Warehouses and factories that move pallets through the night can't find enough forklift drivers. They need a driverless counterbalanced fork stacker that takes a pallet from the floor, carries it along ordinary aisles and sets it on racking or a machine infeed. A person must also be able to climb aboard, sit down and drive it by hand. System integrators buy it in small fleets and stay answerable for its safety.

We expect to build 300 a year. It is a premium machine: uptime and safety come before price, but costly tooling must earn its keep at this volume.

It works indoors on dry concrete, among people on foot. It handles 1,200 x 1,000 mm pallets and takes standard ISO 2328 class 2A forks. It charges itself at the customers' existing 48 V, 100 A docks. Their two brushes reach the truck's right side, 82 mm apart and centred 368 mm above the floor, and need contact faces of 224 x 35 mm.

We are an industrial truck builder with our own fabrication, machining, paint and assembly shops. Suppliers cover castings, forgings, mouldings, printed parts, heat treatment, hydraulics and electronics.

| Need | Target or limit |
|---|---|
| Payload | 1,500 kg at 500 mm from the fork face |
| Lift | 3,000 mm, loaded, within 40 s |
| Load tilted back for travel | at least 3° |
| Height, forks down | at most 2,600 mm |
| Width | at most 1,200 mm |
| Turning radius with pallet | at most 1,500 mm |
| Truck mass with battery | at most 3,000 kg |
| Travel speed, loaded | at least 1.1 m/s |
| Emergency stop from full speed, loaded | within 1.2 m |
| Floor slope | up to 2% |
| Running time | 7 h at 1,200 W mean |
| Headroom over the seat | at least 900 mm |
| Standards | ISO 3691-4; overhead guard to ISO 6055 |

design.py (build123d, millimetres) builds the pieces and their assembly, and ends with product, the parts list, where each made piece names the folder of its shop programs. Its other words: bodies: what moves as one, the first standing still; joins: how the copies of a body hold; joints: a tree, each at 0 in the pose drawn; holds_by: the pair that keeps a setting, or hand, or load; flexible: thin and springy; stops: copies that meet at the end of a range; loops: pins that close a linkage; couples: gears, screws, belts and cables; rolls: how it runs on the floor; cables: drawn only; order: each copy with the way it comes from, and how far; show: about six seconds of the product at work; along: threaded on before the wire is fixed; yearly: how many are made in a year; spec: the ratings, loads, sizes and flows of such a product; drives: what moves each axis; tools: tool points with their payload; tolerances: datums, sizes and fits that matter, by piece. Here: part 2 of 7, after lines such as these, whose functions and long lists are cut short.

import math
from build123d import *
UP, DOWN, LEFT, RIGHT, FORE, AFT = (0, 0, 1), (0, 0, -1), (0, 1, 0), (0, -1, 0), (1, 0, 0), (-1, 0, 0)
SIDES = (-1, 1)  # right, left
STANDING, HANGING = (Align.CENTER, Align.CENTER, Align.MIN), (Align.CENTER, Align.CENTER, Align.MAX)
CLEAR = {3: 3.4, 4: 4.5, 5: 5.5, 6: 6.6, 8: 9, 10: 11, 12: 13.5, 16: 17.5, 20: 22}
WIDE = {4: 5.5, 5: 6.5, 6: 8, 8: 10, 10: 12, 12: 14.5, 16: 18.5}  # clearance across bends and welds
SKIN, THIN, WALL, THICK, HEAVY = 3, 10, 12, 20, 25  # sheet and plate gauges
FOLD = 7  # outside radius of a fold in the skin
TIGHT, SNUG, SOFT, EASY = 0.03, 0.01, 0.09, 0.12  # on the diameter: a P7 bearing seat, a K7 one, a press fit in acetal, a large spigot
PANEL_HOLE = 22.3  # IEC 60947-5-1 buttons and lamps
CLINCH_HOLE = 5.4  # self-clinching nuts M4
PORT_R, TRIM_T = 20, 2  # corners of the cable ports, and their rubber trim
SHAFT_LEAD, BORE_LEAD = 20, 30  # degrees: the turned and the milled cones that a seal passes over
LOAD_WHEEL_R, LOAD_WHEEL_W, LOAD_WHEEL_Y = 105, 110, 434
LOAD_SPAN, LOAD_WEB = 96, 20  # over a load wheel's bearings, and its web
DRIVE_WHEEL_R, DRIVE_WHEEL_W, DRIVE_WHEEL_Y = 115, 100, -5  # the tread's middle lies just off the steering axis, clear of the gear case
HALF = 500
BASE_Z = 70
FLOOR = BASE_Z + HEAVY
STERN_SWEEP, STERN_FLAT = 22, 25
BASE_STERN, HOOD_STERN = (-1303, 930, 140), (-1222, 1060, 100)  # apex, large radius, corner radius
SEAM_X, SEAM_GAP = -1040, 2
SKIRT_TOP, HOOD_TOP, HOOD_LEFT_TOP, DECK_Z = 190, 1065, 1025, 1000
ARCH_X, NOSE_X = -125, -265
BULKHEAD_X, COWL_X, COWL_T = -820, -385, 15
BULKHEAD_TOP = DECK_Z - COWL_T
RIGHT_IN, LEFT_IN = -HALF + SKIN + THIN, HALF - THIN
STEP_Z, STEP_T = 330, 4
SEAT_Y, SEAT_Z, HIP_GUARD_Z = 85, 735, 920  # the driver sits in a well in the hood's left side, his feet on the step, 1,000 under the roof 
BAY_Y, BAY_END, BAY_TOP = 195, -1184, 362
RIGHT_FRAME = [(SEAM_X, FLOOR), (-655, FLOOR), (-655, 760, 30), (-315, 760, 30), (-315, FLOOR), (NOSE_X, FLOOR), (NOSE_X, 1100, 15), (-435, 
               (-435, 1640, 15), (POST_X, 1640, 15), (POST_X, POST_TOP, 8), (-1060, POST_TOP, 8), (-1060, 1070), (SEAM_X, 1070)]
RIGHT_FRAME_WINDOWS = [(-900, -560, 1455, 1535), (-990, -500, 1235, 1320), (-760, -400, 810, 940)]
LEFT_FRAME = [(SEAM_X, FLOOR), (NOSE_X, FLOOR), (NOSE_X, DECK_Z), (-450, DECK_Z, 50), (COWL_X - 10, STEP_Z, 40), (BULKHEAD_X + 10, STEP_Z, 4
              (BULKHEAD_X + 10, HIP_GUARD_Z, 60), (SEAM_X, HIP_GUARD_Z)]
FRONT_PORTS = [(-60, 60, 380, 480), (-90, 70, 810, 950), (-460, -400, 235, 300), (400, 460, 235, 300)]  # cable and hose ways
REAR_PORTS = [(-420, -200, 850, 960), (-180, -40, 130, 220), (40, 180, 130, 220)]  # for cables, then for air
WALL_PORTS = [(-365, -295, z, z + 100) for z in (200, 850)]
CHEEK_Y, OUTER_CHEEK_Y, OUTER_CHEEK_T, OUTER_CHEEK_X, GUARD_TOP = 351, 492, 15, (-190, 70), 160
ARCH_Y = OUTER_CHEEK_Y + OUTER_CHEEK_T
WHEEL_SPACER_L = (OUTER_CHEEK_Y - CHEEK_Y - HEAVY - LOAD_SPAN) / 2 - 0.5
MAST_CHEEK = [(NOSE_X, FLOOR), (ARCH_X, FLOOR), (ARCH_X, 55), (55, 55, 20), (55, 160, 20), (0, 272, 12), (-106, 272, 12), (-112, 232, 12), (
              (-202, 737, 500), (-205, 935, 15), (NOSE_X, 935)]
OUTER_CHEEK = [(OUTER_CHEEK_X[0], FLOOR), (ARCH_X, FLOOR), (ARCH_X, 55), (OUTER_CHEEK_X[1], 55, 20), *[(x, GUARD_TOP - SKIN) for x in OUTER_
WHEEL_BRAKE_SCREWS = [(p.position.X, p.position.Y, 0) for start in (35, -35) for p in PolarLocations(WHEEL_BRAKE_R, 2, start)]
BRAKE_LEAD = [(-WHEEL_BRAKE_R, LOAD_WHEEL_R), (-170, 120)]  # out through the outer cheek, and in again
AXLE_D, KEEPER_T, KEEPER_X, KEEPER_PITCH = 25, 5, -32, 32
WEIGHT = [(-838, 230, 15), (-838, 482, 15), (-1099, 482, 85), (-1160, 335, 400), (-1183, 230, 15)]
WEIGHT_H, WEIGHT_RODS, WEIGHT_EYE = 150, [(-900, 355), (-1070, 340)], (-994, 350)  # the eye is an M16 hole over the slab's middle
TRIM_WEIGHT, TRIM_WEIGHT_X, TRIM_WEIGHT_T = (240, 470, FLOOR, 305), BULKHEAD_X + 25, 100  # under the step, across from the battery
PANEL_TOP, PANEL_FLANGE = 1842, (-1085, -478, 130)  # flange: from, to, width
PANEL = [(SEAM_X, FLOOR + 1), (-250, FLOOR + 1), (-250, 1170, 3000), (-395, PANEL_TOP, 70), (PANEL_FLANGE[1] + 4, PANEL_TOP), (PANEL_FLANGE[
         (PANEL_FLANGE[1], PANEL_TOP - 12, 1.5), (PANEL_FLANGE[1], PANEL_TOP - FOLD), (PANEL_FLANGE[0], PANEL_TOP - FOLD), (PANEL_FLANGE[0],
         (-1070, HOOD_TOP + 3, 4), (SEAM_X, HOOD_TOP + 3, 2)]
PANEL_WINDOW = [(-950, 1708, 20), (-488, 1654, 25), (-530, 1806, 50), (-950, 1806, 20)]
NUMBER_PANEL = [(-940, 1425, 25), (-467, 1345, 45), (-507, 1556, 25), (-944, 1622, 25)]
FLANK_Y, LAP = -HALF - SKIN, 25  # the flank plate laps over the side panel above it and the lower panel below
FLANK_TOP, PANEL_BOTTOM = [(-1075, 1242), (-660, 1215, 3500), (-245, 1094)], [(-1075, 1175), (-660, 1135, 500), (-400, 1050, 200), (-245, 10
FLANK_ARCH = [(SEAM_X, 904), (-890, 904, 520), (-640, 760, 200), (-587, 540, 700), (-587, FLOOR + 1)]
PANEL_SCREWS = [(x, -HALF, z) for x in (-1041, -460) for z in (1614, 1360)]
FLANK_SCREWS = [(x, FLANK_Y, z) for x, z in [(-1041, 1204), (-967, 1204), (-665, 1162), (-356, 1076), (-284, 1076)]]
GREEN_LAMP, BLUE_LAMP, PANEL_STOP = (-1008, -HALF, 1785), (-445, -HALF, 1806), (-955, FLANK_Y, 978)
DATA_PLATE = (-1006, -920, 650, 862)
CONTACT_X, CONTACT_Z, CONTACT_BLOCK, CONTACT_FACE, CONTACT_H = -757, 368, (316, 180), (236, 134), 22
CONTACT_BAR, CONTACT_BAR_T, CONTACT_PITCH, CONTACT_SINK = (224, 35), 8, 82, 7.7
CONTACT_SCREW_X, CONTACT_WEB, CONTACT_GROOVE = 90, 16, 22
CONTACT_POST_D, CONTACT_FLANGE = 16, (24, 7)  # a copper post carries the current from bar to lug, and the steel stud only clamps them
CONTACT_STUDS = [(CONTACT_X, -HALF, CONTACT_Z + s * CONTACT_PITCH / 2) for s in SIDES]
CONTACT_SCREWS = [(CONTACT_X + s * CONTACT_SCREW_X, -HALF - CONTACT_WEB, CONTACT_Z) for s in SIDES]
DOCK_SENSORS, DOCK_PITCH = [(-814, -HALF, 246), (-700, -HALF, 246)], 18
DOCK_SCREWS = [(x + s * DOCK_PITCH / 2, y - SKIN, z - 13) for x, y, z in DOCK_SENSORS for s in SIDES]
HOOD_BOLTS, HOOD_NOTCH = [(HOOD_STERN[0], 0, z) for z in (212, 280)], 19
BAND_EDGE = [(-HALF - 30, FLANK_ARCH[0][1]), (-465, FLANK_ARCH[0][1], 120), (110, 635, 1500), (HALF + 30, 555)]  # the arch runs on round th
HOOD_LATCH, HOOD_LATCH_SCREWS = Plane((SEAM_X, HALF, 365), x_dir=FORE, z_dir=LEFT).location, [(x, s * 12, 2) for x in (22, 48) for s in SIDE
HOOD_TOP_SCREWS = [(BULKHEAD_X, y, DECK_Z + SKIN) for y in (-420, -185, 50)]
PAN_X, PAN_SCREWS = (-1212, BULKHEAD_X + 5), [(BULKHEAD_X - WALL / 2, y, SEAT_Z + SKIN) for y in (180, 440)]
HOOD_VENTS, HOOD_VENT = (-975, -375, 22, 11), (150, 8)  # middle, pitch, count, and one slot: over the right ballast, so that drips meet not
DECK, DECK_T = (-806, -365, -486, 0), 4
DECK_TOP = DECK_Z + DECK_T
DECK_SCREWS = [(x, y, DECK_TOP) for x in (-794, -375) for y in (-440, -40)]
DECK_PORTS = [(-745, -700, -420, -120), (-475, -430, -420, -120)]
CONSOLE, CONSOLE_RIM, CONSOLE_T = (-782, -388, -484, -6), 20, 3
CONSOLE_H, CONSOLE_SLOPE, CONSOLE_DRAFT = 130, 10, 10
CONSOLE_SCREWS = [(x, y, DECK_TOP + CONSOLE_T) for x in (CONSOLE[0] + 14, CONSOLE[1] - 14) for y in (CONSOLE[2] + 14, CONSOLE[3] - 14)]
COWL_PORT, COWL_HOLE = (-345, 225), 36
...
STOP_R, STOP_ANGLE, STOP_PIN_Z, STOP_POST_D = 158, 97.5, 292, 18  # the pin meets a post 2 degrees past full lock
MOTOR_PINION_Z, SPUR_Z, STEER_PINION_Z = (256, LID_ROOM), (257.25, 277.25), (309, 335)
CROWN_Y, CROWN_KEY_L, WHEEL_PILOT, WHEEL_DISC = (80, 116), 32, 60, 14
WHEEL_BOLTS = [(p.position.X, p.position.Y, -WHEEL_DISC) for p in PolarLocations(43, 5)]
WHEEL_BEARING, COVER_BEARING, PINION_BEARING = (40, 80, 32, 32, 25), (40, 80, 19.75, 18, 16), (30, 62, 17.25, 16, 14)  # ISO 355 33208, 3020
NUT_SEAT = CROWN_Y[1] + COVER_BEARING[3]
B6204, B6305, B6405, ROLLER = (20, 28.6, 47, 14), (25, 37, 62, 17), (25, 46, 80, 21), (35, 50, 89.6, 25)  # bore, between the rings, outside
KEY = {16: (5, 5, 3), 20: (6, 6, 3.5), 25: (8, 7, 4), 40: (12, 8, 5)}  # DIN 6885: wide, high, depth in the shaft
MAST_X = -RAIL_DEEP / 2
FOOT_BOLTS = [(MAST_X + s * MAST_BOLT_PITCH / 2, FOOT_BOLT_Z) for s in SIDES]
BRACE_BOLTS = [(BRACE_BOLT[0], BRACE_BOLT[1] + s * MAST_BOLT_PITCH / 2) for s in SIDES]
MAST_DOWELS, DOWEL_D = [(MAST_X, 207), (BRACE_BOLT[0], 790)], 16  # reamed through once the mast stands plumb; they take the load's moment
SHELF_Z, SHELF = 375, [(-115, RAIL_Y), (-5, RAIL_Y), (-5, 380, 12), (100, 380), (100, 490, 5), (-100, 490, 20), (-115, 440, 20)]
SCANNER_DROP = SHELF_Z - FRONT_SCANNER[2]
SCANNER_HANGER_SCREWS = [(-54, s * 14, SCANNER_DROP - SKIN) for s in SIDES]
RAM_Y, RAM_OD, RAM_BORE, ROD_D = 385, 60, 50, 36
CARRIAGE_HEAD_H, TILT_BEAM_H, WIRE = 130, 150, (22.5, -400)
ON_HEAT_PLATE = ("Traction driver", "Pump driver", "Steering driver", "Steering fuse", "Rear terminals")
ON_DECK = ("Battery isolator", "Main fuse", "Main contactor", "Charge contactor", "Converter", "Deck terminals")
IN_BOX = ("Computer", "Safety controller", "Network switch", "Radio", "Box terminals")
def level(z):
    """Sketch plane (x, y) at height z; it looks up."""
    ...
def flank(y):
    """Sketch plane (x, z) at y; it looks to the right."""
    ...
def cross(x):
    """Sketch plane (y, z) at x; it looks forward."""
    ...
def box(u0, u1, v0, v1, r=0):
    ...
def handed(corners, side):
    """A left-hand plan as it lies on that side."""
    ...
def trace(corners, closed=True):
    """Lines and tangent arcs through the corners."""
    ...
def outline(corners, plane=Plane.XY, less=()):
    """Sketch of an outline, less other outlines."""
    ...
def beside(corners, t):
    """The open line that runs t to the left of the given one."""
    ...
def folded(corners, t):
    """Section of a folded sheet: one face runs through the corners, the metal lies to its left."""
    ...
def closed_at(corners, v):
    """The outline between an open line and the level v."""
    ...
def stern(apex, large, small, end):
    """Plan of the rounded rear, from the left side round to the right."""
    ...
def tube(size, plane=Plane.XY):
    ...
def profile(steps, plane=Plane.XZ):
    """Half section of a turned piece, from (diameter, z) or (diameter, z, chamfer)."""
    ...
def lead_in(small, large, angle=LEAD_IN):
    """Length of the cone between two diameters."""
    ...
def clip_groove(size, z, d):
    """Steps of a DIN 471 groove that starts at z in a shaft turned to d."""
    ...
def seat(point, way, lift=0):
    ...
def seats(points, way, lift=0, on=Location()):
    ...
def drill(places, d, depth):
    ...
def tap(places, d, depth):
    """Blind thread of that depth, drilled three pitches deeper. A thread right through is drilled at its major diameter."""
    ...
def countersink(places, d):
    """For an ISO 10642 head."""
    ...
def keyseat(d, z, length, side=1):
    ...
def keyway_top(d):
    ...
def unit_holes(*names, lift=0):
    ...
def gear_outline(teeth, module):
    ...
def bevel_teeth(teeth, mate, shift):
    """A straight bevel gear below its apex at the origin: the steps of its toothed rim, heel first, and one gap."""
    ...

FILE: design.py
# ======== Chassis weldment
def make_base_plate():
    nose = [(0, CHEEK_Y), (ARCH_X, CHEEK_Y), (ARCH_X, ARCH_Y), (OUTER_CHEEK_X[0], ARCH_Y)]  # the mast stands on it
    with BuildPart() as plate:
        extrude(outline(stern(*BASE_STERN, OUTER_CHEEK_X[0]) + handed(nose, -1)[::-1] + nose, level(BASE_Z)), HEAVY)
        drill([DRIVE * Pos(0, 0, FLOOR)], 356, HEAVY)  # the drive wheel swings in here
        drill(WEIGHT_FEET, 20, HEAVY)
        tap(seats(LATCH_FLOOR_SCREWS, UP, -LATCH_T), 8, 14)
        tap([p for at in SLIDES for p in seats(SLIDE_SCREWS, UP, on=at)], 5, 12)
        tap([p for at in REAR_SCANNERS for p in seats(BRACKET_SCREWS, UP, -SKIN, at)], 6, 12)
        tap([seat(p, way, -SKIN) for p, way in BUMPER_SCREWS + SIDE_EDGE_SCREWS + GUARD_TAB_SCREWS[::2]], 6, 12)
    return plate.part


def make_front_bulkhead():
    with BuildPart() as plate:
        extrude(outline(box(RIGHT_IN, LEFT_IN, FLOOR, BULKHEAD_TOP), cross(NOSE_X - WALL), [box(*p, PORT_R) for p in FRONT_PORTS]), WALL)
        drill(unit_holes("Front terminals"), 4, WALL)
    return plate.part


def make_rear_bulkhead():
    well = SEAT_Y - SKIN - SEAM_GAP
    corners = [(RIGHT_IN, FLOOR), (LEFT_IN, FLOOR), (LEFT_IN, SEAT_Z), (well, SEAT_Z, 6), (well, BULKHEAD_TOP), (RIGHT_IN, BULKHEAD_TOP)]
    with BuildPart() as plate:
        extrude(outline(corners, cross(BULKHEAD_X - WALL), [box(*p, PORT_R) for p in REAR_PORTS]), WALL)
        drill(seats(HEAT_PLATE_SCREWS, AFT, -THIN), 8, WALL)
        drill(seats(PUMP_SCREWS, FORE, -20, Pos(PUMP)), 10, WALL)
        tap(seats(PAN_SCREWS, UP, -SKIN), 6, 12)
    return plate.part


def make_centre_wall():
    rail, front = BULKHEAD_X - WALL + 50, NOSE_X - WALL
    corners = [(BULKHEAD_X, FLOOR), (front, FLOOR), (front, BULKHEAD_TOP), (COWL_X, BULKHEAD_TOP), (COWL_X, DECK_Z), (rail, DECK_Z), (rail, BULKHEAD_TOP), (BULKHEAD_X, BULKHEAD_TOP)]
    with BuildPart() as plate:
        extrude(outline(corners, flank(0), [box(*p, PORT_R) for p in WALL_PORTS + [HATCH]]), WALL)
        drill(seats(HATCH_SCREWS, LEFT, -SKIN), 6, WALL)
        drill(unit_holes("Battery plug"), 4, WALL)
    return plate.part


def make_service_cover():
    x0, x1, z0, z1 = HATCH
    with BuildPart() as cover:
        extrude(outline(box(x0 - HATCH_LAP, x1 + HATCH_LAP, z0 - HATCH_LAP, z1 + HATCH_LAP, 10), flank(SKIN)), SKIN)
        drill(seats(HATCH_SCREWS, LEFT), WIDE[6], SKIN)
    return cover.part


def make_right_frame():
    with BuildPart() as plate:
        extrude(outline(RIGHT_FRAME, flank(RIGHT_IN), [box(*w, 25) for w in RIGHT_FRAME_WINDOWS]), THIN)
        drill(seats(PANEL_SCREWS, RIGHT, -SKIN) + seats(FLANK_SCREWS, RIGHT, -2 * SKIN) + seats(CONTACT_SCREWS, RIGHT, -CONTACT_WEB - SKIN), 8, THIN)
        drill(seats(BOX_SCREWS, LEFT, -GEAR_PLATE_T - SKIN), 6, THIN)
        drill(seats(STAY_BOLTS, LEFT, -WALL), 10, THIN)
        drill([seat(PANEL_STOP, RIGHT, -2 * SKIN)] + seats(DOCK_SENSORS, RIGHT, -SKIN), 50, THIN)
        drill(seats(CONTACT_STUDS, RIGHT, -SKIN), 60, THIN)
    return plate.part


def make_left_frame():
    with BuildPart() as plate:
        extrude(outline(LEFT_FRAME, flank(HALF)), THIN)
        drill(seats(HOOD_LATCH_SCREWS, UP, -HOOD_LATCH_SCREWS[0][2], HOOD_LATCH), 5, THIN)
        drill(seats(SHOE_BOLTS, LEFT), WIDE[16], THIN)
    return plate.part


def make_cowl():
    shoe = box(COWL_X - 10, SHOE_X[1] + 4, ROOF_SIDES[1] - 3, HALF, 4)
    with BuildPart() as plate:
        extrude(outline(box(COWL_X, NOSE_X + 10, RIGHT_IN, LEFT_IN), level(BULKHEAD_TOP), [shoe]), COWL_T)
        drill(seats(PILLAR_BOLTS, UP, -WALL), 10, COWL_T)
        drill(seats(DECK_SCREWS[2:], UP, -DECK_T), 6, COWL_T)
        drill(seats(HANDLE_SCREWS, UP, -8, Pos(HANDLE)), 8, COWL_T)
        drill([Pos(HANDLE), Pos(*COWL_PORT, DECK_Z)] + [Pos(PILLAR[0][0], y, DECK_Z) for y in PILLAR_Y], COWL_HOLE, COWL_T)  # cable ways
    return plate.part


def make_deck_rail():
    with BuildPart() as rail:
        extrude(outline(box(BULKHEAD_X - WALL, BULKHEAD_X - WALL + 50, RIGHT_IN, SEAT_Y - SKIN - SEAM_GAP), level(BULKHEAD_TOP)), COWL_T)
        drill(seats(DECK_SCREWS[:2], UP, -DECK_T) + seats(HOOD_TOP_SCREWS, UP, -SKIN), 6, COWL_T)
    return rail.part


def make_step():
    with BuildPart() as step:
        extrude(outline(folded([(COWL_X, BULKHEAD_TOP), (COWL_X, STEP_Z, 6), (BULKHEAD_X, STEP_Z)], STEP_T), flank(LEFT_IN)), LEFT_IN)
    return step.part


def make_step_mat():
    with BuildPart() as mat:
        extrude(outline(box(BULKHEAD_X + 15, COWL_X - 15, 15, LEFT_IN - 15, 20), level(STEP_Z)), 4)
    return mat.part


def make_bay_wall():
    with BuildPart() as plate:
        extrude(outline(box(BAY_END, BULKHEAD_X - WALL, FLOOR, BAY_TOP), flank(HEAVY / 2)), HEAVY)
        tap([DRIVE * Pos(x, 0, BAY_TOP) for x in DRIVE_BOLT_X], 12, 24)
    return plate.part


def make_skirt():
    with BuildPart() as skirt:
        extrude(outline(folded(stern(*HOOD_STERN, SEAM_X), THIN), level(FLOOR)), SKIRT_TOP - FLOOR)
    return skirt.part


def make_hood_post():
    with BuildPart() as post:
        extrude(outline(box(-STERN_FLAT, STERN_FLAT, SKIRT_TOP, 300), cross(HOOD_STERN[0] + SKIN)), 8)
        drill(seats(HOOD_BOLTS, AFT, -SKIN), 8, 8)
    return post.part


def make_mast_cheek():
    with BuildPart() as plate:
        extrude(outline(MAST_CHEEK, flank(HEAVY / 2)), HEAVY)
        for bolts, d in ((FOOT_BOLTS, 12), (BRACE_BOLTS, 16)):
            drill(seats([(x, HEAVY / 2, z) for x, z in bolts], LEFT), WIDE[d], HEAVY)
        drill([seat((0, HEAVY / 2, LOAD_WHEEL_R), LEFT)], AXLE_D, HEAVY)
        drill(seats([(x, HEAVY / 2, z) for x, z in MAST_DOWELS], LEFT), DOWEL_D, HEAVY)
    return plate.part


def make_outer_cheek():
    face = OUTER_CHEEK_T / 2
    with BuildPart() as plate:
        extrude(outline(OUTER_CHEEK, flank(face)), OUTER_CHEEK_T)
        drill([seat((0, face, LOAD_WHEEL_R), LEFT)], AXLE_D, OUTER_CHEEK_T)
        drill(seats([(KEEPER_X, face, LOAD_WHEEL_R + s * KEEPER_PITCH / 2) for s in SIDES], LEFT), 8, OUTER_CHEEK_T)
        drill(seats([(x, face, LOAD_WHEEL_R + z) for x, z, _ in WHEEL_BRAKE_SCREWS], LEFT), CLEAR[6], OUTER_CHEEK_T)
        drill(seats([(x, face, z) for x, z in BRAKE_LEAD], LEFT), 15, OUTER_CHEEK_T)
        tap([Pos(x, 0, GUARD_TOP - SKIN) for x in GUARD_SCREW_X], 6, 12)
    return plate.part


def make_arch_plate():
    with BuildPart() as plate:
        Box(THICK, OUTER_CHEEK_Y - CHEEK_Y - HEAVY, GUARD_TOP - SKIN - FLOOR - 2, align=STANDING)
    return plate.part


def make_load_axle():
    d, span = AXLE_D - 0.02, ARCH_Y - CHEEK_Y
    with BuildPart() as axle:
        revolve(profile([(0, 1), (d, 1, 1), (d, span), (19, span), (19, span + KEEPER_T + 0.3), (d, span + KEEPER_T + 0.3), (d, span + 12, 1), (0, span + 12)]), Axis.Z)
    return axle.part


def make_axle_keeper():
    with BuildPart() as keeper:
        extrude(outline(box(KEEPER_X - 14, -9.6, -30, 30, 4)), KEEPER_T)
        drill([Pos(KEEPER_X, s * KEEPER_PITCH / 2, KEEPER_T) for s in SIDES], CLEAR[8], KEEPER_T)
    return keeper.part


def sleeve(bore, d, length, edge=0.4):
    with BuildPart() as ring:
        revolve(profile([(bore, 0, edge), (d, 0, edge), (d, length, edge), (bore, length, edge)]), Axis.Z)
    return ring.part


def make_wheel_spacer():
    return sleeve(AXLE_D + 0.2, 34, WHEEL_SPACER_L)


def make_bearing_spacer():
    return sleeve(AXLE_D + 0.2, 34, LOAD_SPAN - 2 * B6405[3])


def make_counterweight():
    with BuildPart() as weight:
        extrude(outline(WEIGHT), WEIGHT_H / 2, both=True)
        drill([Pos(x, y, WEIGHT_H / 2) for x, y in WEIGHT_RODS], 24, WEIGHT_H)
        tap([seat((*WEIGHT_EYE, 0), way, WEIGHT_H / 2) for way in (UP, DOWN)], 16, 28)
    return weight.part


def make_trim_weight():
    with BuildPart() as weight:
        extrude(outline(box(*TRIM_WEIGHT), cross(TRIM_WEIGHT_X)), TRIM_WEIGHT_T)
    return weight.part


def make_battery_guide():
    with BuildPart() as bar:
        Box(12, 400, 30, align=STANDING)
    return bar.part


def make_battery_slide():
    high = SLIDE[2]
    with BuildPart() as strip:
        Box(*SLIDE, align=STANDING)
        with Locations(*seats(SLIDE_SCREWS, UP, high)):
            CounterSinkHole(CLEAR[5] / 2, 5.6 + SLIDE_SINK, high, 90)
    return strip.part


def make_battery_latch():
    section = [(0, 0), (0, LATCH_LEG), (LATCH_T, LATCH_LEG), (LATCH_T, LATCH_T), (LATCH_LEG, LATCH_T), (LATCH_LEG, 0)]
    with BuildPart() as angle:
        extrude(outline(section, cross(0)), LATCH_L / 2, both=True)
        drill([LATCH.inverse() * at for at in seats(LATCH_FLOOR_SCREWS, UP) + seats(LATCH_CASE_SCREWS, RIGHT)], WIDE[8], LATCH_T)
    return angle.part


# ======== Covers
def make_side_panel():
    start, end, wide = PANEL_FLANGE
    flange = folded([(wide - HALF, PANEL_TOP), (-HALF, PANEL_TOP, FOLD), (-HALF, PANEL_TOP - FOLD - 1)], SKIN)
    with BuildPart() as panel:
        extrude(outline(PANEL, flank(SKIN - HALF), [PANEL_WINDOW, NUMBER_PANEL, closed_at(PANEL_BOTTOM, 0)]), SKIN)
        extrude(outline(flange, cross(start)), end - start)
        drill(seats(PANEL_SCREWS, RIGHT) + seats(FLANK_SCREWS, RIGHT, -SKIN), WIDE[8], SKIN)
        drill(seats([GREEN_LAMP, BLUE_LAMP], RIGHT), PANEL_HOLE, SKIN)
        drill(seats(LEDGE_SCREWS, UP), WIDE[6], SKIN)
    return panel.part


def make_flank_plate():
    with BuildPart() as plate:
        extrude(outline(PANEL, flank(-HALF), [closed_at(FLANK_TOP, ROOF_Z), box(PANEL_FLANGE[0], SEAM_X, FLANK_TOP[0][1], ROOF_Z), closed_at(FLANK_ARCH, 0)]), SKIN)
        drill(seats(FLANK_SCREWS, RIGHT), WIDE[8], SKIN)
        drill([seat(PANEL_STOP, RIGHT)], PANEL_HOLE, SKIN)
    return plate.part


def make_lower_panel():
    with BuildPart() as panel:
        extrude(outline(beside(FLANK_ARCH, LAP) + PANEL[:1], flank(SKIN - HALF)), SKIN)
        drill(seats(CONTACT_SCREWS, RIGHT, -CONTACT_WEB), WIDE[8], SKIN)
        drill(seats(CONTACT_STUDS, RIGHT), 50, SKIN)
        drill(seats(DOCK_SENSORS, RIGHT), 10, SKIN)
        drill(seats(DOCK_SCREWS, RIGHT, -SKIN), CLINCH_HOLE, SKIN)
    return panel.part


def make_number_panel():
    with BuildPart() as panel:
        with BuildSketch(flank(SKIN - HALF)):
            add(Face(trace(NUMBER_PANEL)))
            offset(amount=-1)
        extrude(amount=2)
    return panel.part


def make_data_plate():
    with BuildPart() as plate:
        extrude(outline(box(*DATA_PLATE, 4), flank(-HALF)), 1)
    return plate.part


def make_contact_block():
    """Ramps on all four sides lead the charger's brushes onto the bars."""
    with BuildPart() as block:
        for z, size in ((0, CONTACT_BLOCK), (4, CONTACT_BLOCK), (CONTACT_H, CONTACT_FACE)):
            with BuildSketch(level(z)):
                Rectangle(*size)
        loft(ruled=True)
        with BuildSketch(level(CONTACT_H)):
            with GridLocations(0, CONTACT_PITCH, 1, 2):
                Rectangle(CONTACT_BAR[0] + 0.8, CONTACT_BAR[1] + 0.8)
        extrude(amount=-CONTACT_SINK, mode=Mode.SUBTRACT)
        with BuildSketch():  # hollow from behind
            with GridLocations(130, CONTACT_PITCH, 2, 2):
                RectangleRounded(100, 54, 6)
        extrude(amount=10, mode=Mode.SUBTRACT)
        screws = [Pos(s * CONTACT_SCREW_X, 0, CONTACT_H) for s in SIDES]
        studs = [Pos(0, s * CONTACT_PITCH / 2, CONTACT_H) for s in SIDES]
        drill(screws, CLEAR[8], CONTACT_H)
        drill(studs, CONTACT_POST_D + 1, CONTACT_H)
        with BuildSketch(level(CONTACT_WEB)):  # the groove takes the screw heads and lengthens the creepage path between the poles
            RectangleRounded(CONTACT_BAR[0], CONTACT_GROOVE, 3)
        extrude(amount=CONTACT_H, mode=Mode.SUBTRACT)
    return block.part


def make_contact_bar():
    with BuildPart() as bar:
        with BuildSketch():
            Rectangle(*CONTACT_BAR)
        extrude(amount=CONTACT_BAR_T)
        drill([Pos(0, 0, CONTACT_BAR_T)], CLEAR[8], CONTACT_BAR_T)
        countersink([Pos(0, 0, CONTACT_BAR_T)], 8)
    return bar.part


def post_blank():
    (d, t), end = CONTACT_FLANGE, CONTACT_SINK - CONTACT_H
    with BuildPart() as blank:
        revolve(profile([(0, end), (CONTACT_POST_D, end, 0.3), (CONTACT_POST_D, 0), (d, 0, 0.3), (d, t, 0.3), (0, t)]), Axis.Z)
    return blank.part


def make_contact_post():
    """z = 0 is the block's back. The block lies between flange and bar, so that no live joint bears on nylon."""
    with BuildPart() as post:
        add(post_blank())
        Hole(WIDE[8] / 2)
    return post.part


def wrapped(shape, t):
    """Sheet on the stern's face, t outward, cut square to an outline seen from behind."""
    wall = Shell.extrude(trace(stern(*HOOD_STERN, SEAM_X - SEAM_GAP), closed=False), (0, 0, HOOD_TOP))
    face = Shell((wall & extrude(outline(shape, cross(SEAM_X)), -HALF, mode=Mode.PRIVATE)).faces())
    return Solid.thicken(face, -t)


def make_hood():
    apex, large, _ = HOOD_STERN
    with BuildPart() as hood:
        add(wrapped(closed_at(beside(BAND_EDGE, LAP), SKIRT_TOP + SEAM_GAP), -SKIN))
        drill(seats(HOOD_BOLTS, AFT), WIDE[8], SKIN)
        with Locations(*[Pos(apex + large, s * STERN_FLAT, SKIRT_TOP) * Rot(0, 0, -s * HOOD_NOTCH) * Pos(-large, 0, 0) for s in SIDES]):
            Box(20, 30, 24, mode=Mode.SUBTRACT)  # notches for the scanners' cables
    return hood.part


def make_hood_band():
    rim = [(BAND_EDGE[-1][0], HOOD_LEFT_TOP), (20, HOOD_LEFT_TOP), (-20, HOOD_TOP), (BAND_EDGE[0][0], HOOD_TOP)]
    with BuildPart() as band:
        add(wrapped(BAND_EDGE + rim, SKIN))
    return band.part


def make_hood_latch():
    """Shut, with x = 0 on the seam: its base, its lever, and the loop that lies round the keeper."""
    with BuildPart() as latch:
        extrude(outline(box(12, 58, -18, 18, 3)), HOOD_LATCH_SCREWS[0][2])
        extrude(outline([(14, 2), (56, 2), (62, 9), (115, 9, 2), (115, 15, 2), (14, 15, 5)], flank(6)), 12)
        extrude(outline(box(-22, 16, -11, 11, 6), level(5), [box(-18, 10, -7, 7, 2)]), 4)
        drill(seats(HOOD_LATCH_SCREWS, UP), CLEAR[5], HOOD_LATCH_SCREWS[0][2])
    return latch.part


def make_latch_keeper():
    with BuildPart() as keeper:
        extrude(outline([(-22, 0), (-3, 0), (-8, 13, 3), (-20, 13, 1), (-18, 9.5), (-18, 3), (-22, 3)], flank(5)), 10)
    return keeper.part


def make_hood_top():
    end, front, half = SEAM_X - SEAM_GAP, DECK[0] - SEAM_GAP, -DECK[2]
    x, y, pitch, count = HOOD_VENTS
    with BuildPart() as top:
        extrude(outline(stern(*HOOD_STERN, end) + [(end, -half), (front, -half, 3), (front, half, 3), (end, half)], level(DECK_Z)), SKIN)
        split(bisect_by=flank(SEAT_Y))
        with BuildSketch(level(DECK_Z)):
            with Locations((x, y)), GridLocations(pitch, 0, count, 1):
                SlotOverall(*HOOD_VENT, rotation=90)
        extrude(amount=SKIN, mode=Mode.SUBTRACT)
        drill(seats(HOOD_TOP_SCREWS, UP), WIDE[6], SKIN)
    return top.part


def make_seat_pan():
    (back, front), end, half = PAN_X, SEAM_X - SEAM_GAP, -DECK[2]
    section = folded([(SEAT_Y - SKIN, DECK_Z), (SEAT_Y - SKIN, SEAT_Z, FOLD), (HALF, SEAT_Z)], SKIN)
    plan = stern(*HOOD_STERN, end) + [(front, -HALF), (front, half), (end, half)]
    with BuildPart() as pan:
        extrude(outline(section, cross(back)), front - back)
        extrude(outline(plan, level(SEAT_Z)), DECK_Z - SEAT_Z, mode=Mode.INTERSECT)
        drill(seats(PAN_SCREWS, UP) + seats(SEAT_SCREWS, UP, on=Pos(SEAT)), WIDE[6], SKIN)
        drill([Pos(*SEAT_LEAD, SEAT_Z + SKIN)], 16, SKIN)
    return pan.part


def make_battery_deck():
    with BuildPart() as deck:
        extrude(outline(box(*DECK, 4), level(DECK_Z), [box(*p, PORT_R) for p in DECK_PORTS]), DECK_T)
        drill(seats(DECK_SCREWS, UP), WIDE[6], DECK_T)
        drill(unit_holes(*ON_DECK), 4, DECK_T)
        drill(seats(CONSOLE_SCREWS, UP, -CONSOLE_T), 4, DECK_T)
    return deck.part


def console_form(grow):
    """The console cover's inside, or with grow its outside."""
    x0, x1, y0, y1 = CONSOLE
    edge = CONSOLE_RIM - grow / math.cos(math.radians(CONSOLE_DRAFT))
    top = Plane(((x0 + x1) / 2, 0, DECK_TOP + CONSOLE_H)).rotated((0, CONSOLE_SLOPE, 0)).offset(grow)
    with BuildPart() as form:
        extrude(outline(box(x0 + edge, x1 - edge, y0 + edge, y1 - edge, 90 - edge), level(DECK_TOP)), CONSOLE_H + 50, taper=CONSOLE_DRAFT)
        split(bisect_by=top, keep=Keep.BOTTOM)
        fillet(form.faces().sort_by(Axis.Z)[-1].edges(), 25 + grow)
    return form.part


def make_console_cover():
    with BuildPart() as cover:
        extrude(outline(box(*CONSOLE), level(DECK_TOP)), CONSOLE_T)
        add(console_form(CONSOLE_T))
        add(console_form(0), mode=Mode.SUBTRACT)
        drill(seats(CONSOLE_SCREWS, UP), WIDE[4], CONSOLE_T)
        drill([Pos(TRUNK_X, TRUNK_Y, DECK_TOP + CONSOLE_H + 30)], TRUNK_HOLE, 40)
        drill([Pos(ISOLATOR[0], ISOLATOR[1] + ISOLATOR_STEM[0], DECK_TOP + CONSOLE_H + 10)], ISOLATOR_STEM[1] + 4, 40)
    return cover.part


def make_wheel_guard():
    with BuildPart() as guard:
        extrude(outline(folded(GUARD, SKIN)), (GUARD_TOP - GUARD_Z) / 2, both=True)
    return guard.part


def make_guard_top():
    rim = beside(GUARD, SKIN)
    inner, over = GUARD[0][1], OUTER_CHEEK_Y
    with BuildPart() as top:
        extrude(outline(rim[:3] + [(rim[3][0], inner), (-98, inner), (-98, over, 8), (98, over, 8), (98, inner)]), SKIN / 2, both=True)
        drill([Pos(x, GUARD_SCREW_Y, SKIN / 2) for x in GUARD_SCREW_X], WIDE[6], SKIN)
    return top.part


def make_guard_tab():
    with BuildPart() as tab:
        extrude(outline(box(-GUARD_TAB_W / 2, GUARD_TAB_W / 2, BASE_Z, GUARD_TOP - SKIN, 3), flank(SKIN / 2)), SKIN)
        drill(seats([(0, SKIN / 2, z) for z in GUARD_TAB_HOLES], LEFT), WIDE[6], SKIN)
    return tab.part


def make_guard_post():
    with BuildPart() as post:
        Box(THICK, WALL, GUARD_TOP - SKIN - FLOOR, align=STANDING)
        drill([seat((0, WALL / 2, GUARD_TAB_HOLES[1] - FLOOR), LEFT)], 6, WALL)
    return post.part

def foot_box(side):
    _, y, z = FRONT_SCANNER
    with BuildPart() as cover:
        extrude(outline(handed(folded(FOOT_BOX, SKIN), side), level(FOOT_BOX_Z[0])), FOOT_BOX_Z[1] - FOOT_BOX_Z[0])
        extrude(outline(box(0, side * (y + SCANNER_W / 2 + 4), 0, z + SKIN + 4, 4), cross(FOOT_BOX[0][0])), SKIN, both=True, mode=Mode.SUBTRACT)  # for the scanner
        drill(seats([(FOOT_BOX[0][0], side * v, SHELF_Z + HEAVY / 2) for v in FOOT_BOX_SCREW_Y], FORE), WIDE[6], SKIN)
    return cover.part


def make_right_foot_box():
    return foot_box(-1)


def make_left_foot_box():
    return foot_box(1)


def make_foot_box_top():
    rim, inner = beside(FOOT_BOX, SKIN), FOOT_BOX[0][1]
    ram = [(MAST_X - 35, inner), (MAST_X - 35, RAM_Y + 35, 34), (MAST_X + 35, RAM_Y + 35, 34), (MAST_X + 35, inner)]
    wire = [(WIRE[0] - 9, inner), (WIRE[0] - 9, 9 - WIRE[1], 8), (WIRE[0] + 9, 9 - WIRE[1], 8), (WIRE[0] + 9, inner)]
    with BuildPart() as top:
        extrude(outline(rim[:3] + [(rim[3][0], inner)] + ram + wire), SKIN / 2, both=True)
    return top.part


def make_foot_box_lip():
    with BuildPart() as lip:
        Box(*FOOT_BOX_LIP, align=(Align.MIN, Align.MIN, Align.CENTER))
    return lip.part


def make_bumper_rail():
    with BuildPart() as rail:
        extrude(outline(folded(stern(*BASE_STERN, BUMPER_END), -SKIN), level(EDGE_Z[0])), FLOOR - EDGE_Z[0])
        drill([seat(*screw) for screw in BUMPER_SCREWS], WIDE[6], SKIN)
    return rail.part


def make_edge_rail():
    with BuildPart() as rail:
        extrude(outline(box(-SIDE_EDGE_L / 2, SIDE_EDGE_L / 2, EDGE_Z[0], FLOOR, 2), flank(SKIN)), SKIN)
        drill(seats([(k * SIDE_EDGE_PITCH, SKIN, EDGE_SCREW_Z) for k in (-1, 0, 1)], LEFT), WIDE[6], SKIN)
    return rail.part


def edge_section(plane):
    """Rubber contact edge: a switching chamber, and a channel behind that clears the rail's screws."""
    low, high = EDGE_Z
    channel = [(SKIN, EDGE_SCREW_Z + 6), (SKIN + 4, EDGE_SCREW_Z + 6), (SKIN + 4, EDGE_SCREW_Z - 6), (SKIN, EDGE_SCREW_Z - 6)]
    return outline([(SKIN, low), (SKIN + EDGE_T, low, 12), (SKIN + EDGE_T, high, 12), (SKIN, high)] + channel, plane, [box(11, 21, low + 9, high - 9, 4)])


def make_side_edge():
    with BuildPart() as edge:
        extrude(edge_section(cross(-SIDE_EDGE_L / 2)), SIDE_EDGE_L)
    return edge.part


def make_bumper():
    with BuildPart() as edge:
        sweep(edge_section(Plane((BUMPER_END, HALF, 0), x_dir=LEFT, z_dir=FORE)), trace(stern(*BASE_STERN, BUMPER_END), closed=False))
    return edge.part


def make_scanner_bracket():
    section = folded([(SCANNER_W / 2, BRACKET_H), (BRACKET_BACK, BRACKET_H, FOLD), (BRACKET_BACK, 0, FOLD), (-5, 0)], SKIN)
    with BuildPart() as bracket:
        extrude(outline(section, flank(BRACKET_W / 2)), BRACKET_W)
        fillet(bracket.edges().filter_by(Axis.Z).group_by(Axis.X)[-1], BRACKET_R)
        extrude(outline(box(-23, -5, -51, 51, 4)), SKIN)
        drill(seats(BRACKET_SCREWS, UP), CLEAR[6], SKIN)
        drill(seats(SCANNER_TOP_SCREWS, UP, BRACKET_H), CLEAR[4], SKIN)
    return bracket.part


def make_scanner_hanger():
    """About the top of a front scanner, which it hangs from the cylinder shelf."""
    end = SCANNER_HANGER_SCREWS[0][0] - 12
    section = folded([(end, SCANNER_DROP - SKIN), (BRACKET_BACK, SCANNER_DROP - SKIN, FOLD - SKIN), (BRACKET_BACK, 0, FOLD), (SCANNER_W / 2, 0)], SKIN)
    with BuildPart() as hanger:
        extrude(outline(section, flank(BRACKET_W / 2)), BRACKET_W)
        fillet(hanger.edges().filter_by(Axis.Z).group_by(Axis.X)[-1], BRACKET_R)
        drill(seats(SCANNER_HANGER_SCREWS, DOWN), CLEAR[6], SKIN)
        drill(seats(SCANNER_TOP_SCREWS, DOWN), CLEAR[4], SKIN)
    return hanger.part


# ======== Roof and control box
def make_roof_pillar():
    with BuildPart() as pillar:
        sweep(tube(PILLAR_TUBE, Plane((PILLAR[0][0], 0, PILLAR[0][1]))), Plane.XZ * trace(PILLAR, closed=False))
        drill([PILLAR_FRONT.location * Pos(0, v) for v in PANE_HOLES], 6, PILLAR_TUBE[2])
    return pillar.part


def make_mast_guard():
    with BuildPart() as pane:
        extrude(outline(box(*PANE, 25)), PANE_T)
        drill(seats(PANE_SCREWS, UP), 13, PANE_T)
    return pane.part


def make_pillar_foot():
    with BuildPart() as foot:
        with BuildSketch():
            RectangleRounded(*PILLAR_FOOT, 10)
            Circle(COWL_HOLE / 2, mode=Mode.SUBTRACT)
            with GridLocations(*PILLAR_BOLT_GRID, 2, 2):
                Circle(WIDE[10] / 2, mode=Mode.SUBTRACT)
        extrude(amount=WALL)
    return foot.part


def make_pillar_sole():
    with BuildPart() as sole:
        extrude(outline(box(*PILLAR_SOLE, 4)), WALL)
        Hole(COWL_HOLE / 2)
    return sole.part


def make_pillar_shoe():
    with BuildPart() as shoe:
        extrude(outline(SHOE, flank(LEFT_IN)), THICK)
        drill(seats(SHOE_BOLTS, LEFT, -THIN), 16, THICK)
    return shoe.part


def make_roof_stay():
    with BuildPart() as stay:
        extrude(outline(STAY, cross(STAY_X)), THICK)
    return stay.part


def make_stay_pad():
    with BuildPart() as pad:
        extrude(outline(box(*STAY_PAD, 8), flank(RIGHT_IN + WALL)), WALL)
        drill(seats(STAY_BOLTS, LEFT), WIDE[10], WALL)
    return pad.part


def make_roof_tie():
    with BuildPart() as tie:
        extrude(tube(ROOF_TIE, flank(0)), ROOF_SIDES[1] - ROOF_MIDDLE - PILLAR_TUBE[1], both=True)
    return tie.part


def make_roof_beam():
    with BuildPart() as beam:
        extrude(tube(BEAM_TUBE, Plane((BEAM_X, BEAM_ENDS[1], BEAM_Z), x_dir=FORE, z_dir=RIGHT)), BEAM_ENDS[1] - BEAM_ENDS[0])
        drill(unit_holes("Rear camera", "Spot lamp"), 4, BEAM_TUBE[2])
        drill(seats([REAR_CAMERA, SPOT_LAMP], AFT), 14, BEAM_TUBE[2])
        drill(seats(BEAM_PORTS, FORE), TRUNK_HOLE, BEAM_TUBE[2])  # cables come up the pillars
        drill(seats(HAND_HOLES, DOWN), HAND_HOLE_D, BEAM_TUBE[2])  # and are drawn in through here
    return beam.part


def make_beam_cap():
    with BuildPart() as cap:
        with BuildSketch():
            RectangleRounded(*BEAM_TUBE[:2], BEAM_TUBE[3])
            Circle(11, mode=Mode.SUBTRACT)  # M22 x 1.5
        extrude(amount=BEAM_CAP_T)
    return cap.part


def make_roof_plate():
    x, pitch, count = ROOF_SLOTS
    with BuildPart() as plate:
        extrude(outline(box(*ROOF_PLATE, 10), level(ROOF_Z)), SKIN)
        with BuildSketch(level(ROOF_Z)):
            with Locations((x, ROOF_MIDDLE)), GridLocations(0, pitch, 1, count):
                SlotOverall(340, 50)
        extrude(amount=SKIN, mode=Mode.SUBTRACT)
    return plate.part


def make_button_tab():
    with BuildPart() as tab:
        with BuildSketch():
            with Locations((TAB_HOLE, 0)):
                RectangleRounded(*TAB_SIZE, 8)
            Circle(PANEL_HOLE / 2, mode=Mode.SUBTRACT)
        extrude(amount=TAB_T)
    return tab.part


def make_panel_ledge():
    with BuildPart() as ledge:
        extrude(outline(box(*LEDGE), level(PANEL_TOP - SKIN - THIN)), THIN)
        drill(seats(LEDGE_SCREWS, UP, -SKIN), 6, THIN)
    return ledge.part


def make_control_box():
    (low, high), front = BOX_Z, RIGHT_IN + BOX_DEPTH
    section = [(front, high - BOX_LIP), (front, high, FOLD), (RIGHT_IN, high, FOLD), (RIGHT_IN, low, FOLD), (front, low, FOLD), (front, low + BOX_LIP)]
    with BuildPart() as case:
        extrude(outline(folded(section, SKIN), cross(BOX_X[0] + SKIN)), BOX_X[1] - BOX_X[0] - 2 * SKIN)
        drill(seats(BOX_SCREWS, LEFT, -GEAR_PLATE_T), WIDE[6], SKIN)
        drill(seats(DOOR_SCREWS, LEFT, -SKIN), CLINCH_HOLE, SKIN)
        drill([Pos(TRUNK_X, TRUNK_Y, low + SKIN)] + [Pos(x, y, high) for x, y in BOX_TOP_PORTS], TRUNK_HOLE, SKIN)
        drill([Pos(ANTENNA)], PANEL_HOLE, SKIN)
    return case.part


def make_box_end():
    with BuildPart() as end:
        extrude(outline(box(RIGHT_IN, RIGHT_IN + BOX_DEPTH, *BOX_Z, FOLD), cross(0)), SKIN)
    return end.part


def make_box_door():
    x, _, z = SCREEN
    u, v = SCREEN_SIZE[0] / 2 + 0.5, SCREEN_SIZE[1] / 2 + 0.5
    with BuildPart() as door:
        extrude(outline(box(*BOX_X, BOX_Z[0] + 4, BOX_Z[1] - 4, 6), flank(DOOR_Y), [box(x - u, x + u, z - v, z + v, 2)]), SKIN)
        drill(seats(DOOR_SCREWS, LEFT), WIDE[4], SKIN)
        drill(seats([DOOR_STOP, DOOR_KEY], LEFT), PANEL_HOLE, SKIN)
        drill(seats(SCREEN_SCREWS, UP, -6, seat(SCREEN, LEFT)), CLINCH_HOLE, SKIN)
        drill(seats(FAN_SCREWS, UP, on=seat(FAN, LEFT)), CLEAR[4], SKIN)
        with BuildSketch(flank(DOOR_Y)):  # air comes in at the fan and leaves past the screen
            for u in (VENT_PITCH * k for k in range(-4, 5)):
                with Locations((FAN[0] + u, FAN[2])):
                    SlotOverall(round(math.sqrt(FAN_BORE ** 2 - 4 * u ** 2)), VENT_W, rotation=90)
            with Locations(DOOR_OUTLET), GridLocations(VENT_PITCH, 80, 5, 2):
                SlotOverall(70, VENT_W, rotation=90)
        extrude(amount=SKIN, mode=Mode.SUBTRACT)
    return door.part


def make_electronics_plate():
    with BuildPart() as plate:
        extrude(outline(box(*GEAR_PLATE, 6), flank(GEAR_PLATE_Y)), GEAR_PLATE_T)
        drill(seats(BOX_SCREWS, LEFT), WIDE[6], GEAR_PLATE_T)
        drill(unit_holes(*IN_BOX), 4, GEAR_PLATE_T)
        drill(seats(BOARD_HOLES, UP, on=seat(BOARD, LEFT)), 3, GEAR_PLATE_T)
    return plate.part


def make_heat_plate():
    with BuildPart() as plate:
        extrude(outline(HEAT_PLATE, cross(HEAT_PLATE_X)), THIN)
        drill(seats(HEAT_PLATE_SCREWS, AFT), WIDE[8], THIN)
        drill(unit_holes(*ON_HEAT_PLATE), 4, THIN)
    return plate.part


def make_output_board():
    with BuildPart() as board:
        Box(*BOARD_SIZE, BOARD_T, align=STANDING)
        drill(seats(BOARD_HOLES, UP, BOARD_T), 3.2, BOARD_T)
    return board.part


# ======== Drive and steering unit
def case_casting(stock=0):
    """Outside of the gear case, drafted from its parting; stock lies on the deck and the cover's face."""
    slope, front, back = math.tan(math.radians(1.1)), CASE_PLAN[2][1], CASE_PLAN[0][1]
    lean = lambda y: slope * abs(CASE_PARTING - y)
    under = CASE_TOP - CASE_DECK_T
    top = [(y, CASE_TOP + 0.6 * stock + lean(back) - lean(y)) for y in (front, CASE_PARTING, back)] if stock else [(front, CASE_TOP), (back, CASE_TOP)]
    wheel_axis = Plane((0, 0, DRIVE_WHEEL_R), x_dir=DOWN, z_dir=FORE)
    with BuildPart() as case:
        extrude(outline([(y, under + lean(y)) for y in (back, CASE_PARTING, front)] + top, cross(0)), CASE_R, both=True)
        extrude(outline(CASE_PLAN, level(under)), 2 * CASE_DECK_T, mode=Mode.INTERSECT)
        cup = [(0, CASE_NOSE), (CASE_NOSE_R - 2, CASE_NOSE, 3), (CASE_NOSE_R, CASE_BACK, 4), (CASE_R - lean(CASE_BACK), CASE_BACK, 8), (CASE_R, CASE_PARTING),
               (CASE_R - lean(CASE_FACE + stock), CASE_FACE + stock), (0, CASE_FACE + stock)]
        revolve(outline(cup, wheel_axis), Axis((0, 0, DRIVE_WHEEL_R), LEFT))
        loft([outline(box(lean(y) - CASE_NECK, CASE_NECK - lean(y), 170, under + 6), flank(y)) for y in (CASE_BACK + 1, CASE_PARTING)], ruled=True)
    return case.part


def make_gear_case():
    mouth = seat((0, CASE_FACE, DRIVE_WHEEL_R), LEFT)
    with BuildPart() as case:
        add(case_casting())
        drill([mouth], 2 * CASE_ROOM_R, CASE_FACE - CASE_FLOOR)
        for d, floor in WHEEL_BORES:
            drill([mouth], d, CASE_FACE - floor)
        for d, y in SEAL_MOUTHS:
            with Locations(seat((0, y, DRIVE_WHEEL_R), LEFT)):
                Cone(d / 2, (d + MOUTH_FLARE) / 2, lead_in(d, d + MOUTH_FLARE, BORE_LEAD), align=HANGING, mode=Mode.SUBTRACT)
        for d, floor in PINION_BORES:
            drill([Pos(0, SPUR_Y, CASE_TOP)], d, CASE_TOP - floor)
        tap(seats(COVER_SCREWS, LEFT, -10), 6, 12)
        tap(seats(RETAINER_SCREWS, UP, -RETAINER_T), 5, 12)
        drill([Pos(x, y, CASE_TOP) for x, y, _ in LID_SCREWS], 8, CASE_DECK_T)
        drill(seats(LID_DOWELS, UP), 8, 8)
    return case.part


def gear_room(stock):
    deep = LID_ROOM - CASE_TOP + stock
    with BuildPart() as room:
        for y, r in ((SPUR_Y, 80), (0, 58)):
            with Locations((0, y, LID_ROOM)):
                Cone(r + deep / 30, r, deep, align=HANGING)
    return room.part


def lid_casting(stock=0):
    """The lid as cast, drafted upward from its joint face; stock lies on what is machined."""
    with BuildPart() as lid:
        extrude(outline(CASE_PLAN, level(CASE_TOP - stock)), LID_TOP - CASE_TOP + stock, taper=DRAFT)
        for y, r in ((0, LID_BOSS_R), (STOP_R, 14)):
            with Locations((0, y, LID_TOP)):
                Cone(r, r - 0.6, LID_BOSS - LID_TOP + stock, align=STANDING)
        if stock:
            with Locations((0, 0, LID_BOSS)):
                Cone(SLEW_BORE / 2 + stock + 1, SLEW_BORE / 2 + stock, LID_SPIGOT - LID_BOSS + stock, align=STANDING)
        add(gear_room(stock), mode=Mode.SUBTRACT)
    return lid.part


def make_gear_lid():
    with BuildPart() as lid:
        add(lid_casting())
        with Locations((0, 0, LID_BOSS)):
            Cylinder((SLEW_BORE - EASY) / 2, LID_SPIGOT - LID_BOSS, align=STANDING)
        chamfer(lid.edges().group_by(Axis.Z)[-1], 0.8)
        revolve(profile([(0, LID_ROOM), (LID_BORE, LID_ROOM), (LID_BORE, LID_SPIGOT - 0.8), (LID_BORE + 1.6, LID_SPIGOT), (0, LID_SPIGOT)]), Axis.Z, mode=Mode.SUBTRACT)
        with Locations((0, 0, LID_ROOM)):
            Cone(LID_BORE / 2 + 0.8, LID_BORE / 2, 0.8, align=STANDING, mode=Mode.SUBTRACT)
        with Locations(*[(0, 0, z) for z in BORE_CLIP_Z]):
            Cylinder(BORE_CLIP_GROOVE[0] / 2, BORE_CLIP_GROOVE[1], align=STANDING, mode=Mode.SUBTRACT)
        tap([Pos(x, y, LID_BOSS) for x, y, _ in SLEW_INNER_SCREWS], 10, 15)
        drill(seats(LID_SCREWS, UP), CLEAR[8], LID_TOP - CASE_TOP)
        drill(seats(LID_SCREWS, UP, SPOT_FACE[1]), *SPOT_FACE)
        drill(seats(LID_DOWELS, DOWN), 8, 12)
        drill([Pos(0, STOP_R, LID_BOSS)], 12, LID_BOSS - STOP_PIN_Z)
        drill([Pos(FILLER)], 12, LID_TOP - LID_ROOM)
    return lid.part


def make_side_cover():
    """z runs outward along the wheel shaft."""
    spigot, cup, face = WHEEL_BORES[0][0] - EASY, CROWN_Y[1] + COVER_BEARING[2] + GEAR_SHIM, CASE_FACE
    with BuildPart() as cover:
        revolve(profile([(0, face + 17), (70, face + 17), (70, cup), (WHEEL_BORES[1][0], cup), (WHEEL_BORES[1][0], face - 12, 0.8), (spigot, face - 12, 1),
                         (spigot, face - 8), (155.2, face - 8), (155.2, face - 4), (spigot, face - 4), (spigot, face), (2 * CASE_R - 1, face, 0.5),
                         (2 * CASE_R - 1, face + 10, 1), (110, face + 10), (90, face + 25), (0, face + 25)]), Axis.Z)
        drill([Pos(x, z - DRIVE_WHEEL_R, y) for x, y, z in COVER_SCREWS], CLEAR[6], 10)
        drill([Pos(DRAIN)], 12, 22)
    return cover.part


def make_wheel_shaft():
    shoulder, end = WHEEL_BORES[1][1] + WHEEL_BEARING[2] - WHEEL_BEARING[3], NUT_SEAT
    with BuildPart() as shaft:
        revolve(profile([(0, -10), (WHEEL_PILOT - 0.04, -10, 1), (WHEEL_PILOT - 0.04, 0), (108, 0, 1), (108, 14, 1), (50, 14),
                         (50, shoulder - lead_in(47, 50, BORE_LEAD)), (47, shoulder), (40.01, shoulder),
                         (40.01, end - 2, 0.5), (32.6, end - 2), (32.6, end + 1), (35, end + 1), (35, end + 12, 1), (0, end + 12)]), Axis.Z)
        for s in SIDES:
            keyseat(40, sum(CROWN_Y) / 2, CROWN_KEY_L, s)
        drill(seats(WHEEL_BOLTS, DOWN, -WHEEL_DISC), 10, 14)
    return shaft.part


def make_crown_spacer():
    return sleeve(40.2, 50, CROWN_Y[0] - GEAR_SHIM - WHEEL_BORES[1][1] - WHEEL_BEARING[2])


def make_bearing_retainer():
    """The bevel pinion's bearing cage. z = 0 lies on the gear case's deck; a cup is pressed in from each end."""
    d, cup, (low, high) = PINION_BORES[0][0] - 0.02, PINION_BEARING[1] - TIGHT, (z - CASE_TOP for z in PINION_CUPS)
    end = low - PINION_BEARING[4] - 1
    with BuildPart() as cage:
        revolve(profile([(cup, end, 0.8), (d, end, 0.8), (d, 0), (100, 0, 0.5), (100, RETAINER_T, 0.5), (cup, RETAINER_T, 0.8), (cup, high), (55, high), (55, low), (cup, low)]), Axis.Z)
        screws = [Pos(0, 0, RETAINER_T) * at for at in PolarLocations(RETAINER_PCD / 2, 4, 45).local_locations]
        drill(screws, CLEAR[5], RETAINER_T)
        countersink(screws, 5)
    return cage.part


def gear_blank(teeth, width, bore, module=MODULE):
    tip = module * (teeth + 2)
    with BuildPart() as blank:
        revolve(profile([(bore, 0, 0.4), (tip, 0), (tip, width), (bore, width, 0.4)]), Axis.Z)
    return blank.part


def spur(teeth, width, bore, module=MODULE):
    with BuildPart() as gear:
        extrude(gear_outline(teeth, module), width)
        revolve(profile([(0, 0), (bore + 0.8, 0), (bore, 0.4), (bore, width - 0.4), (bore + 0.8, width), (0, width)]), Axis.Z, mode=Mode.SUBTRACT)
    return gear.part


def keyed_gear(teeth, faces, bore, module=MODULE, keys=1):
    width = faces[1] - faces[0]
    with BuildPart() as gear:
        add(spur(teeth, width, bore, module))
        with PolarLocations(keyway_top(bore) / 2, keys):
            Box(keyway_top(bore), KEY[bore][0], width, align=STANDING, mode=Mode.SUBTRACT)
    return gear.part


def pinion_shaft(head):
    """The motor pinion as turned, its head of that diameter; z = 0 is the head's lower face."""
    shoulder, clip, step = (z - MOTOR_PINION_Z[0] for z in (MOTOR_PINION_Z[1], INPUT_BEARING_Z[1] + B6204[3] + INPUT_PLAY, COUPLING_Z[0]))
    d, end = B6204[0] + SNUG, step + COUPLING_KEY_L + 3
    with BuildPart() as shaft:
        revolve(profile([(0, 0), (head, 0), (head, shoulder), (d, shoulder), *clip_groove(20, clip, d), (d, step, 1), (COUPLING_BORE, step), (COUPLING_BORE, end, 0.5), (0, end)]), Axis.Z)
    return shaft.part


def make_motor_pinion():
    """It runs in two bearings of its own in the lid, and the motor turns it through a coupling."""
    with BuildPart() as pinion:
        add(pinion_shaft(B6204[0] + 1))
        extrude(gear_outline(MOTOR_TEETH, SPUR_MODULE), MOTOR_PINION_Z[1] - MOTOR_PINION_Z[0])
        keyseat(COUPLING_BORE, COUPLING_KEY_Z[0] - MOTOR_PINION_Z[0], COUPLING_KEY_L)
    return pinion.part


def make_motor_coupling():
    half, wide = (COUPLING_Z[1] - COUPLING_Z[0]) / 2, KEY[COUPLING_BORE][0]
    with BuildPart() as coupling:
        add(sleeve(COUPLING_BORE, COUPLING_D, 2 * half, 0.8))
        with Locations(Rot(0, 0, 90), Pos(0, 0, half)), Locations((keyway_top(COUPLING_BORE) / 2, 0)):
            Box(keyway_top(COUPLING_BORE), wide, half, align=STANDING, mode=Mode.SUBTRACT)
    return coupling.part


def make_spur_gear():
    return keyed_gear(SPUR_TEETH, SPUR_Z, SPUR_BORE, SPUR_MODULE, keys=2)


def make_steering_pinion():
    return keyed_gear(STEER_TEETH, STEER_PINION_Z, STEER_BORE)


def make_steering_gear():
    width = SLEW_Z - LID_BOSS
    with BuildPart() as gear:
        add(spur(RING_TEETH, width, SLEW_BORE))
        drill([Pos(0, 0, width) * at for at in PolarLocations(SLEW_INNER_PCD / 2, 6).local_locations], CLEAR[10], width)
    return gear.part


def make_bevel_pinion():
    """Bought with the crown wheel as a lapped set. Its apex is the origin, its shaft runs toward -z."""
    rim, gap = bevel_teeth(BEVEL_TEETH, CROWN_TEETH, BEVEL_SHIFT)
    collar, fit, nut = PINION_CUPS[0] - PINION_BEARING[2] - GEAR_SHIM, PINION_BEARING[0] + 0.02, SPUR_Z[1] - 0.5
    shaft = [(rim[0][0], 190.5), (40, 193), (40, collar), (fit, collar), (fit, SPUR_Z[0] - 1, 0.5), (SPUR_BORE, SPUR_Z[0] - 1), (SPUR_BORE, nut), (20, nut),
             (20, nut + 7.5, 0.5), (0, nut + 7.5)]
    with BuildPart() as pinion:
        revolve(profile([(s[0], DRIVE_WHEEL_R - s[1], *s[2:]) for s in shaft[::-1]] + rim + [(0, rim[-1][1])]), Axis.Z)
        with PolarLocations(0, BEVEL_TEETH, -90):
            add(gap, mode=Mode.SUBTRACT)
        for s in SIDES:
            keyseat(SPUR_BORE, DRIVE_WHEEL_R - sum(SPUR_Z) / 2, 18, s)
    return pinion.part


def make_crown_wheel():
    rim, gap = bevel_teeth(CROWN_TEETH, BEVEL_TEETH, -BEVEL_SHIFT)
    front, back = SPUR_Y - CROWN_Y[0], SPUR_Y - CROWN_Y[1]
    with BuildPart() as wheel:
        revolve(profile([(40.02, back, 0.5), (84, back), (88, back - 2), (rim[0][0] - 4, back - 2), *rim, (60, rim[-1][1]), (60, front, 1), (40.02, front, 0.5)]), Axis.Z)
        with PolarLocations(0, CROWN_TEETH, 180 / CROWN_TEETH):
            add(gap, mode=Mode.SUBTRACT)
        extrude(outline(box(-keyway_top(40), keyway_top(40), -6, 6), level(back)), front - back, mode=Mode.SUBTRACT)
    return wheel.part


def make_slewing_inner():
    with BuildPart() as ring:
        revolve(profile([(SLEW_BORE, SLEW_Z, 1), (177, SLEW_Z, 0.5), (177, SLEW_Z + SLEW_H, 0.5), (SLEW_BORE, SLEW_Z + SLEW_H, 1)]), Axis.Z)
        drill(seats(SLEW_INNER_SCREWS, UP), CLEAR[10], SLEW_H)
        drill(seats(SLEW_INNER_SCREWS, UP, SLEW_SINK), 17.5, SLEW_SINK)
    return ring.part


def make_slewing_outer():
    low = SLEW_Z + SLEW_STEP
    with BuildPart() as ring:
        revolve(profile([(177.1, low, 0.5), (SLEW_OD, low, 1), (SLEW_OD, low + SLEW_H, 1), (177.1, low + SLEW_H, 0.5)]), Axis.Z)
        drill(seats(SLEW_OUTER_SCREWS, DOWN), CLEAR[10], SLEW_H)
        drill(seats(SLEW_OUTER_SCREWS, DOWN, SLEW_SINK), 17.5, SLEW_SINK)
    return ring.part
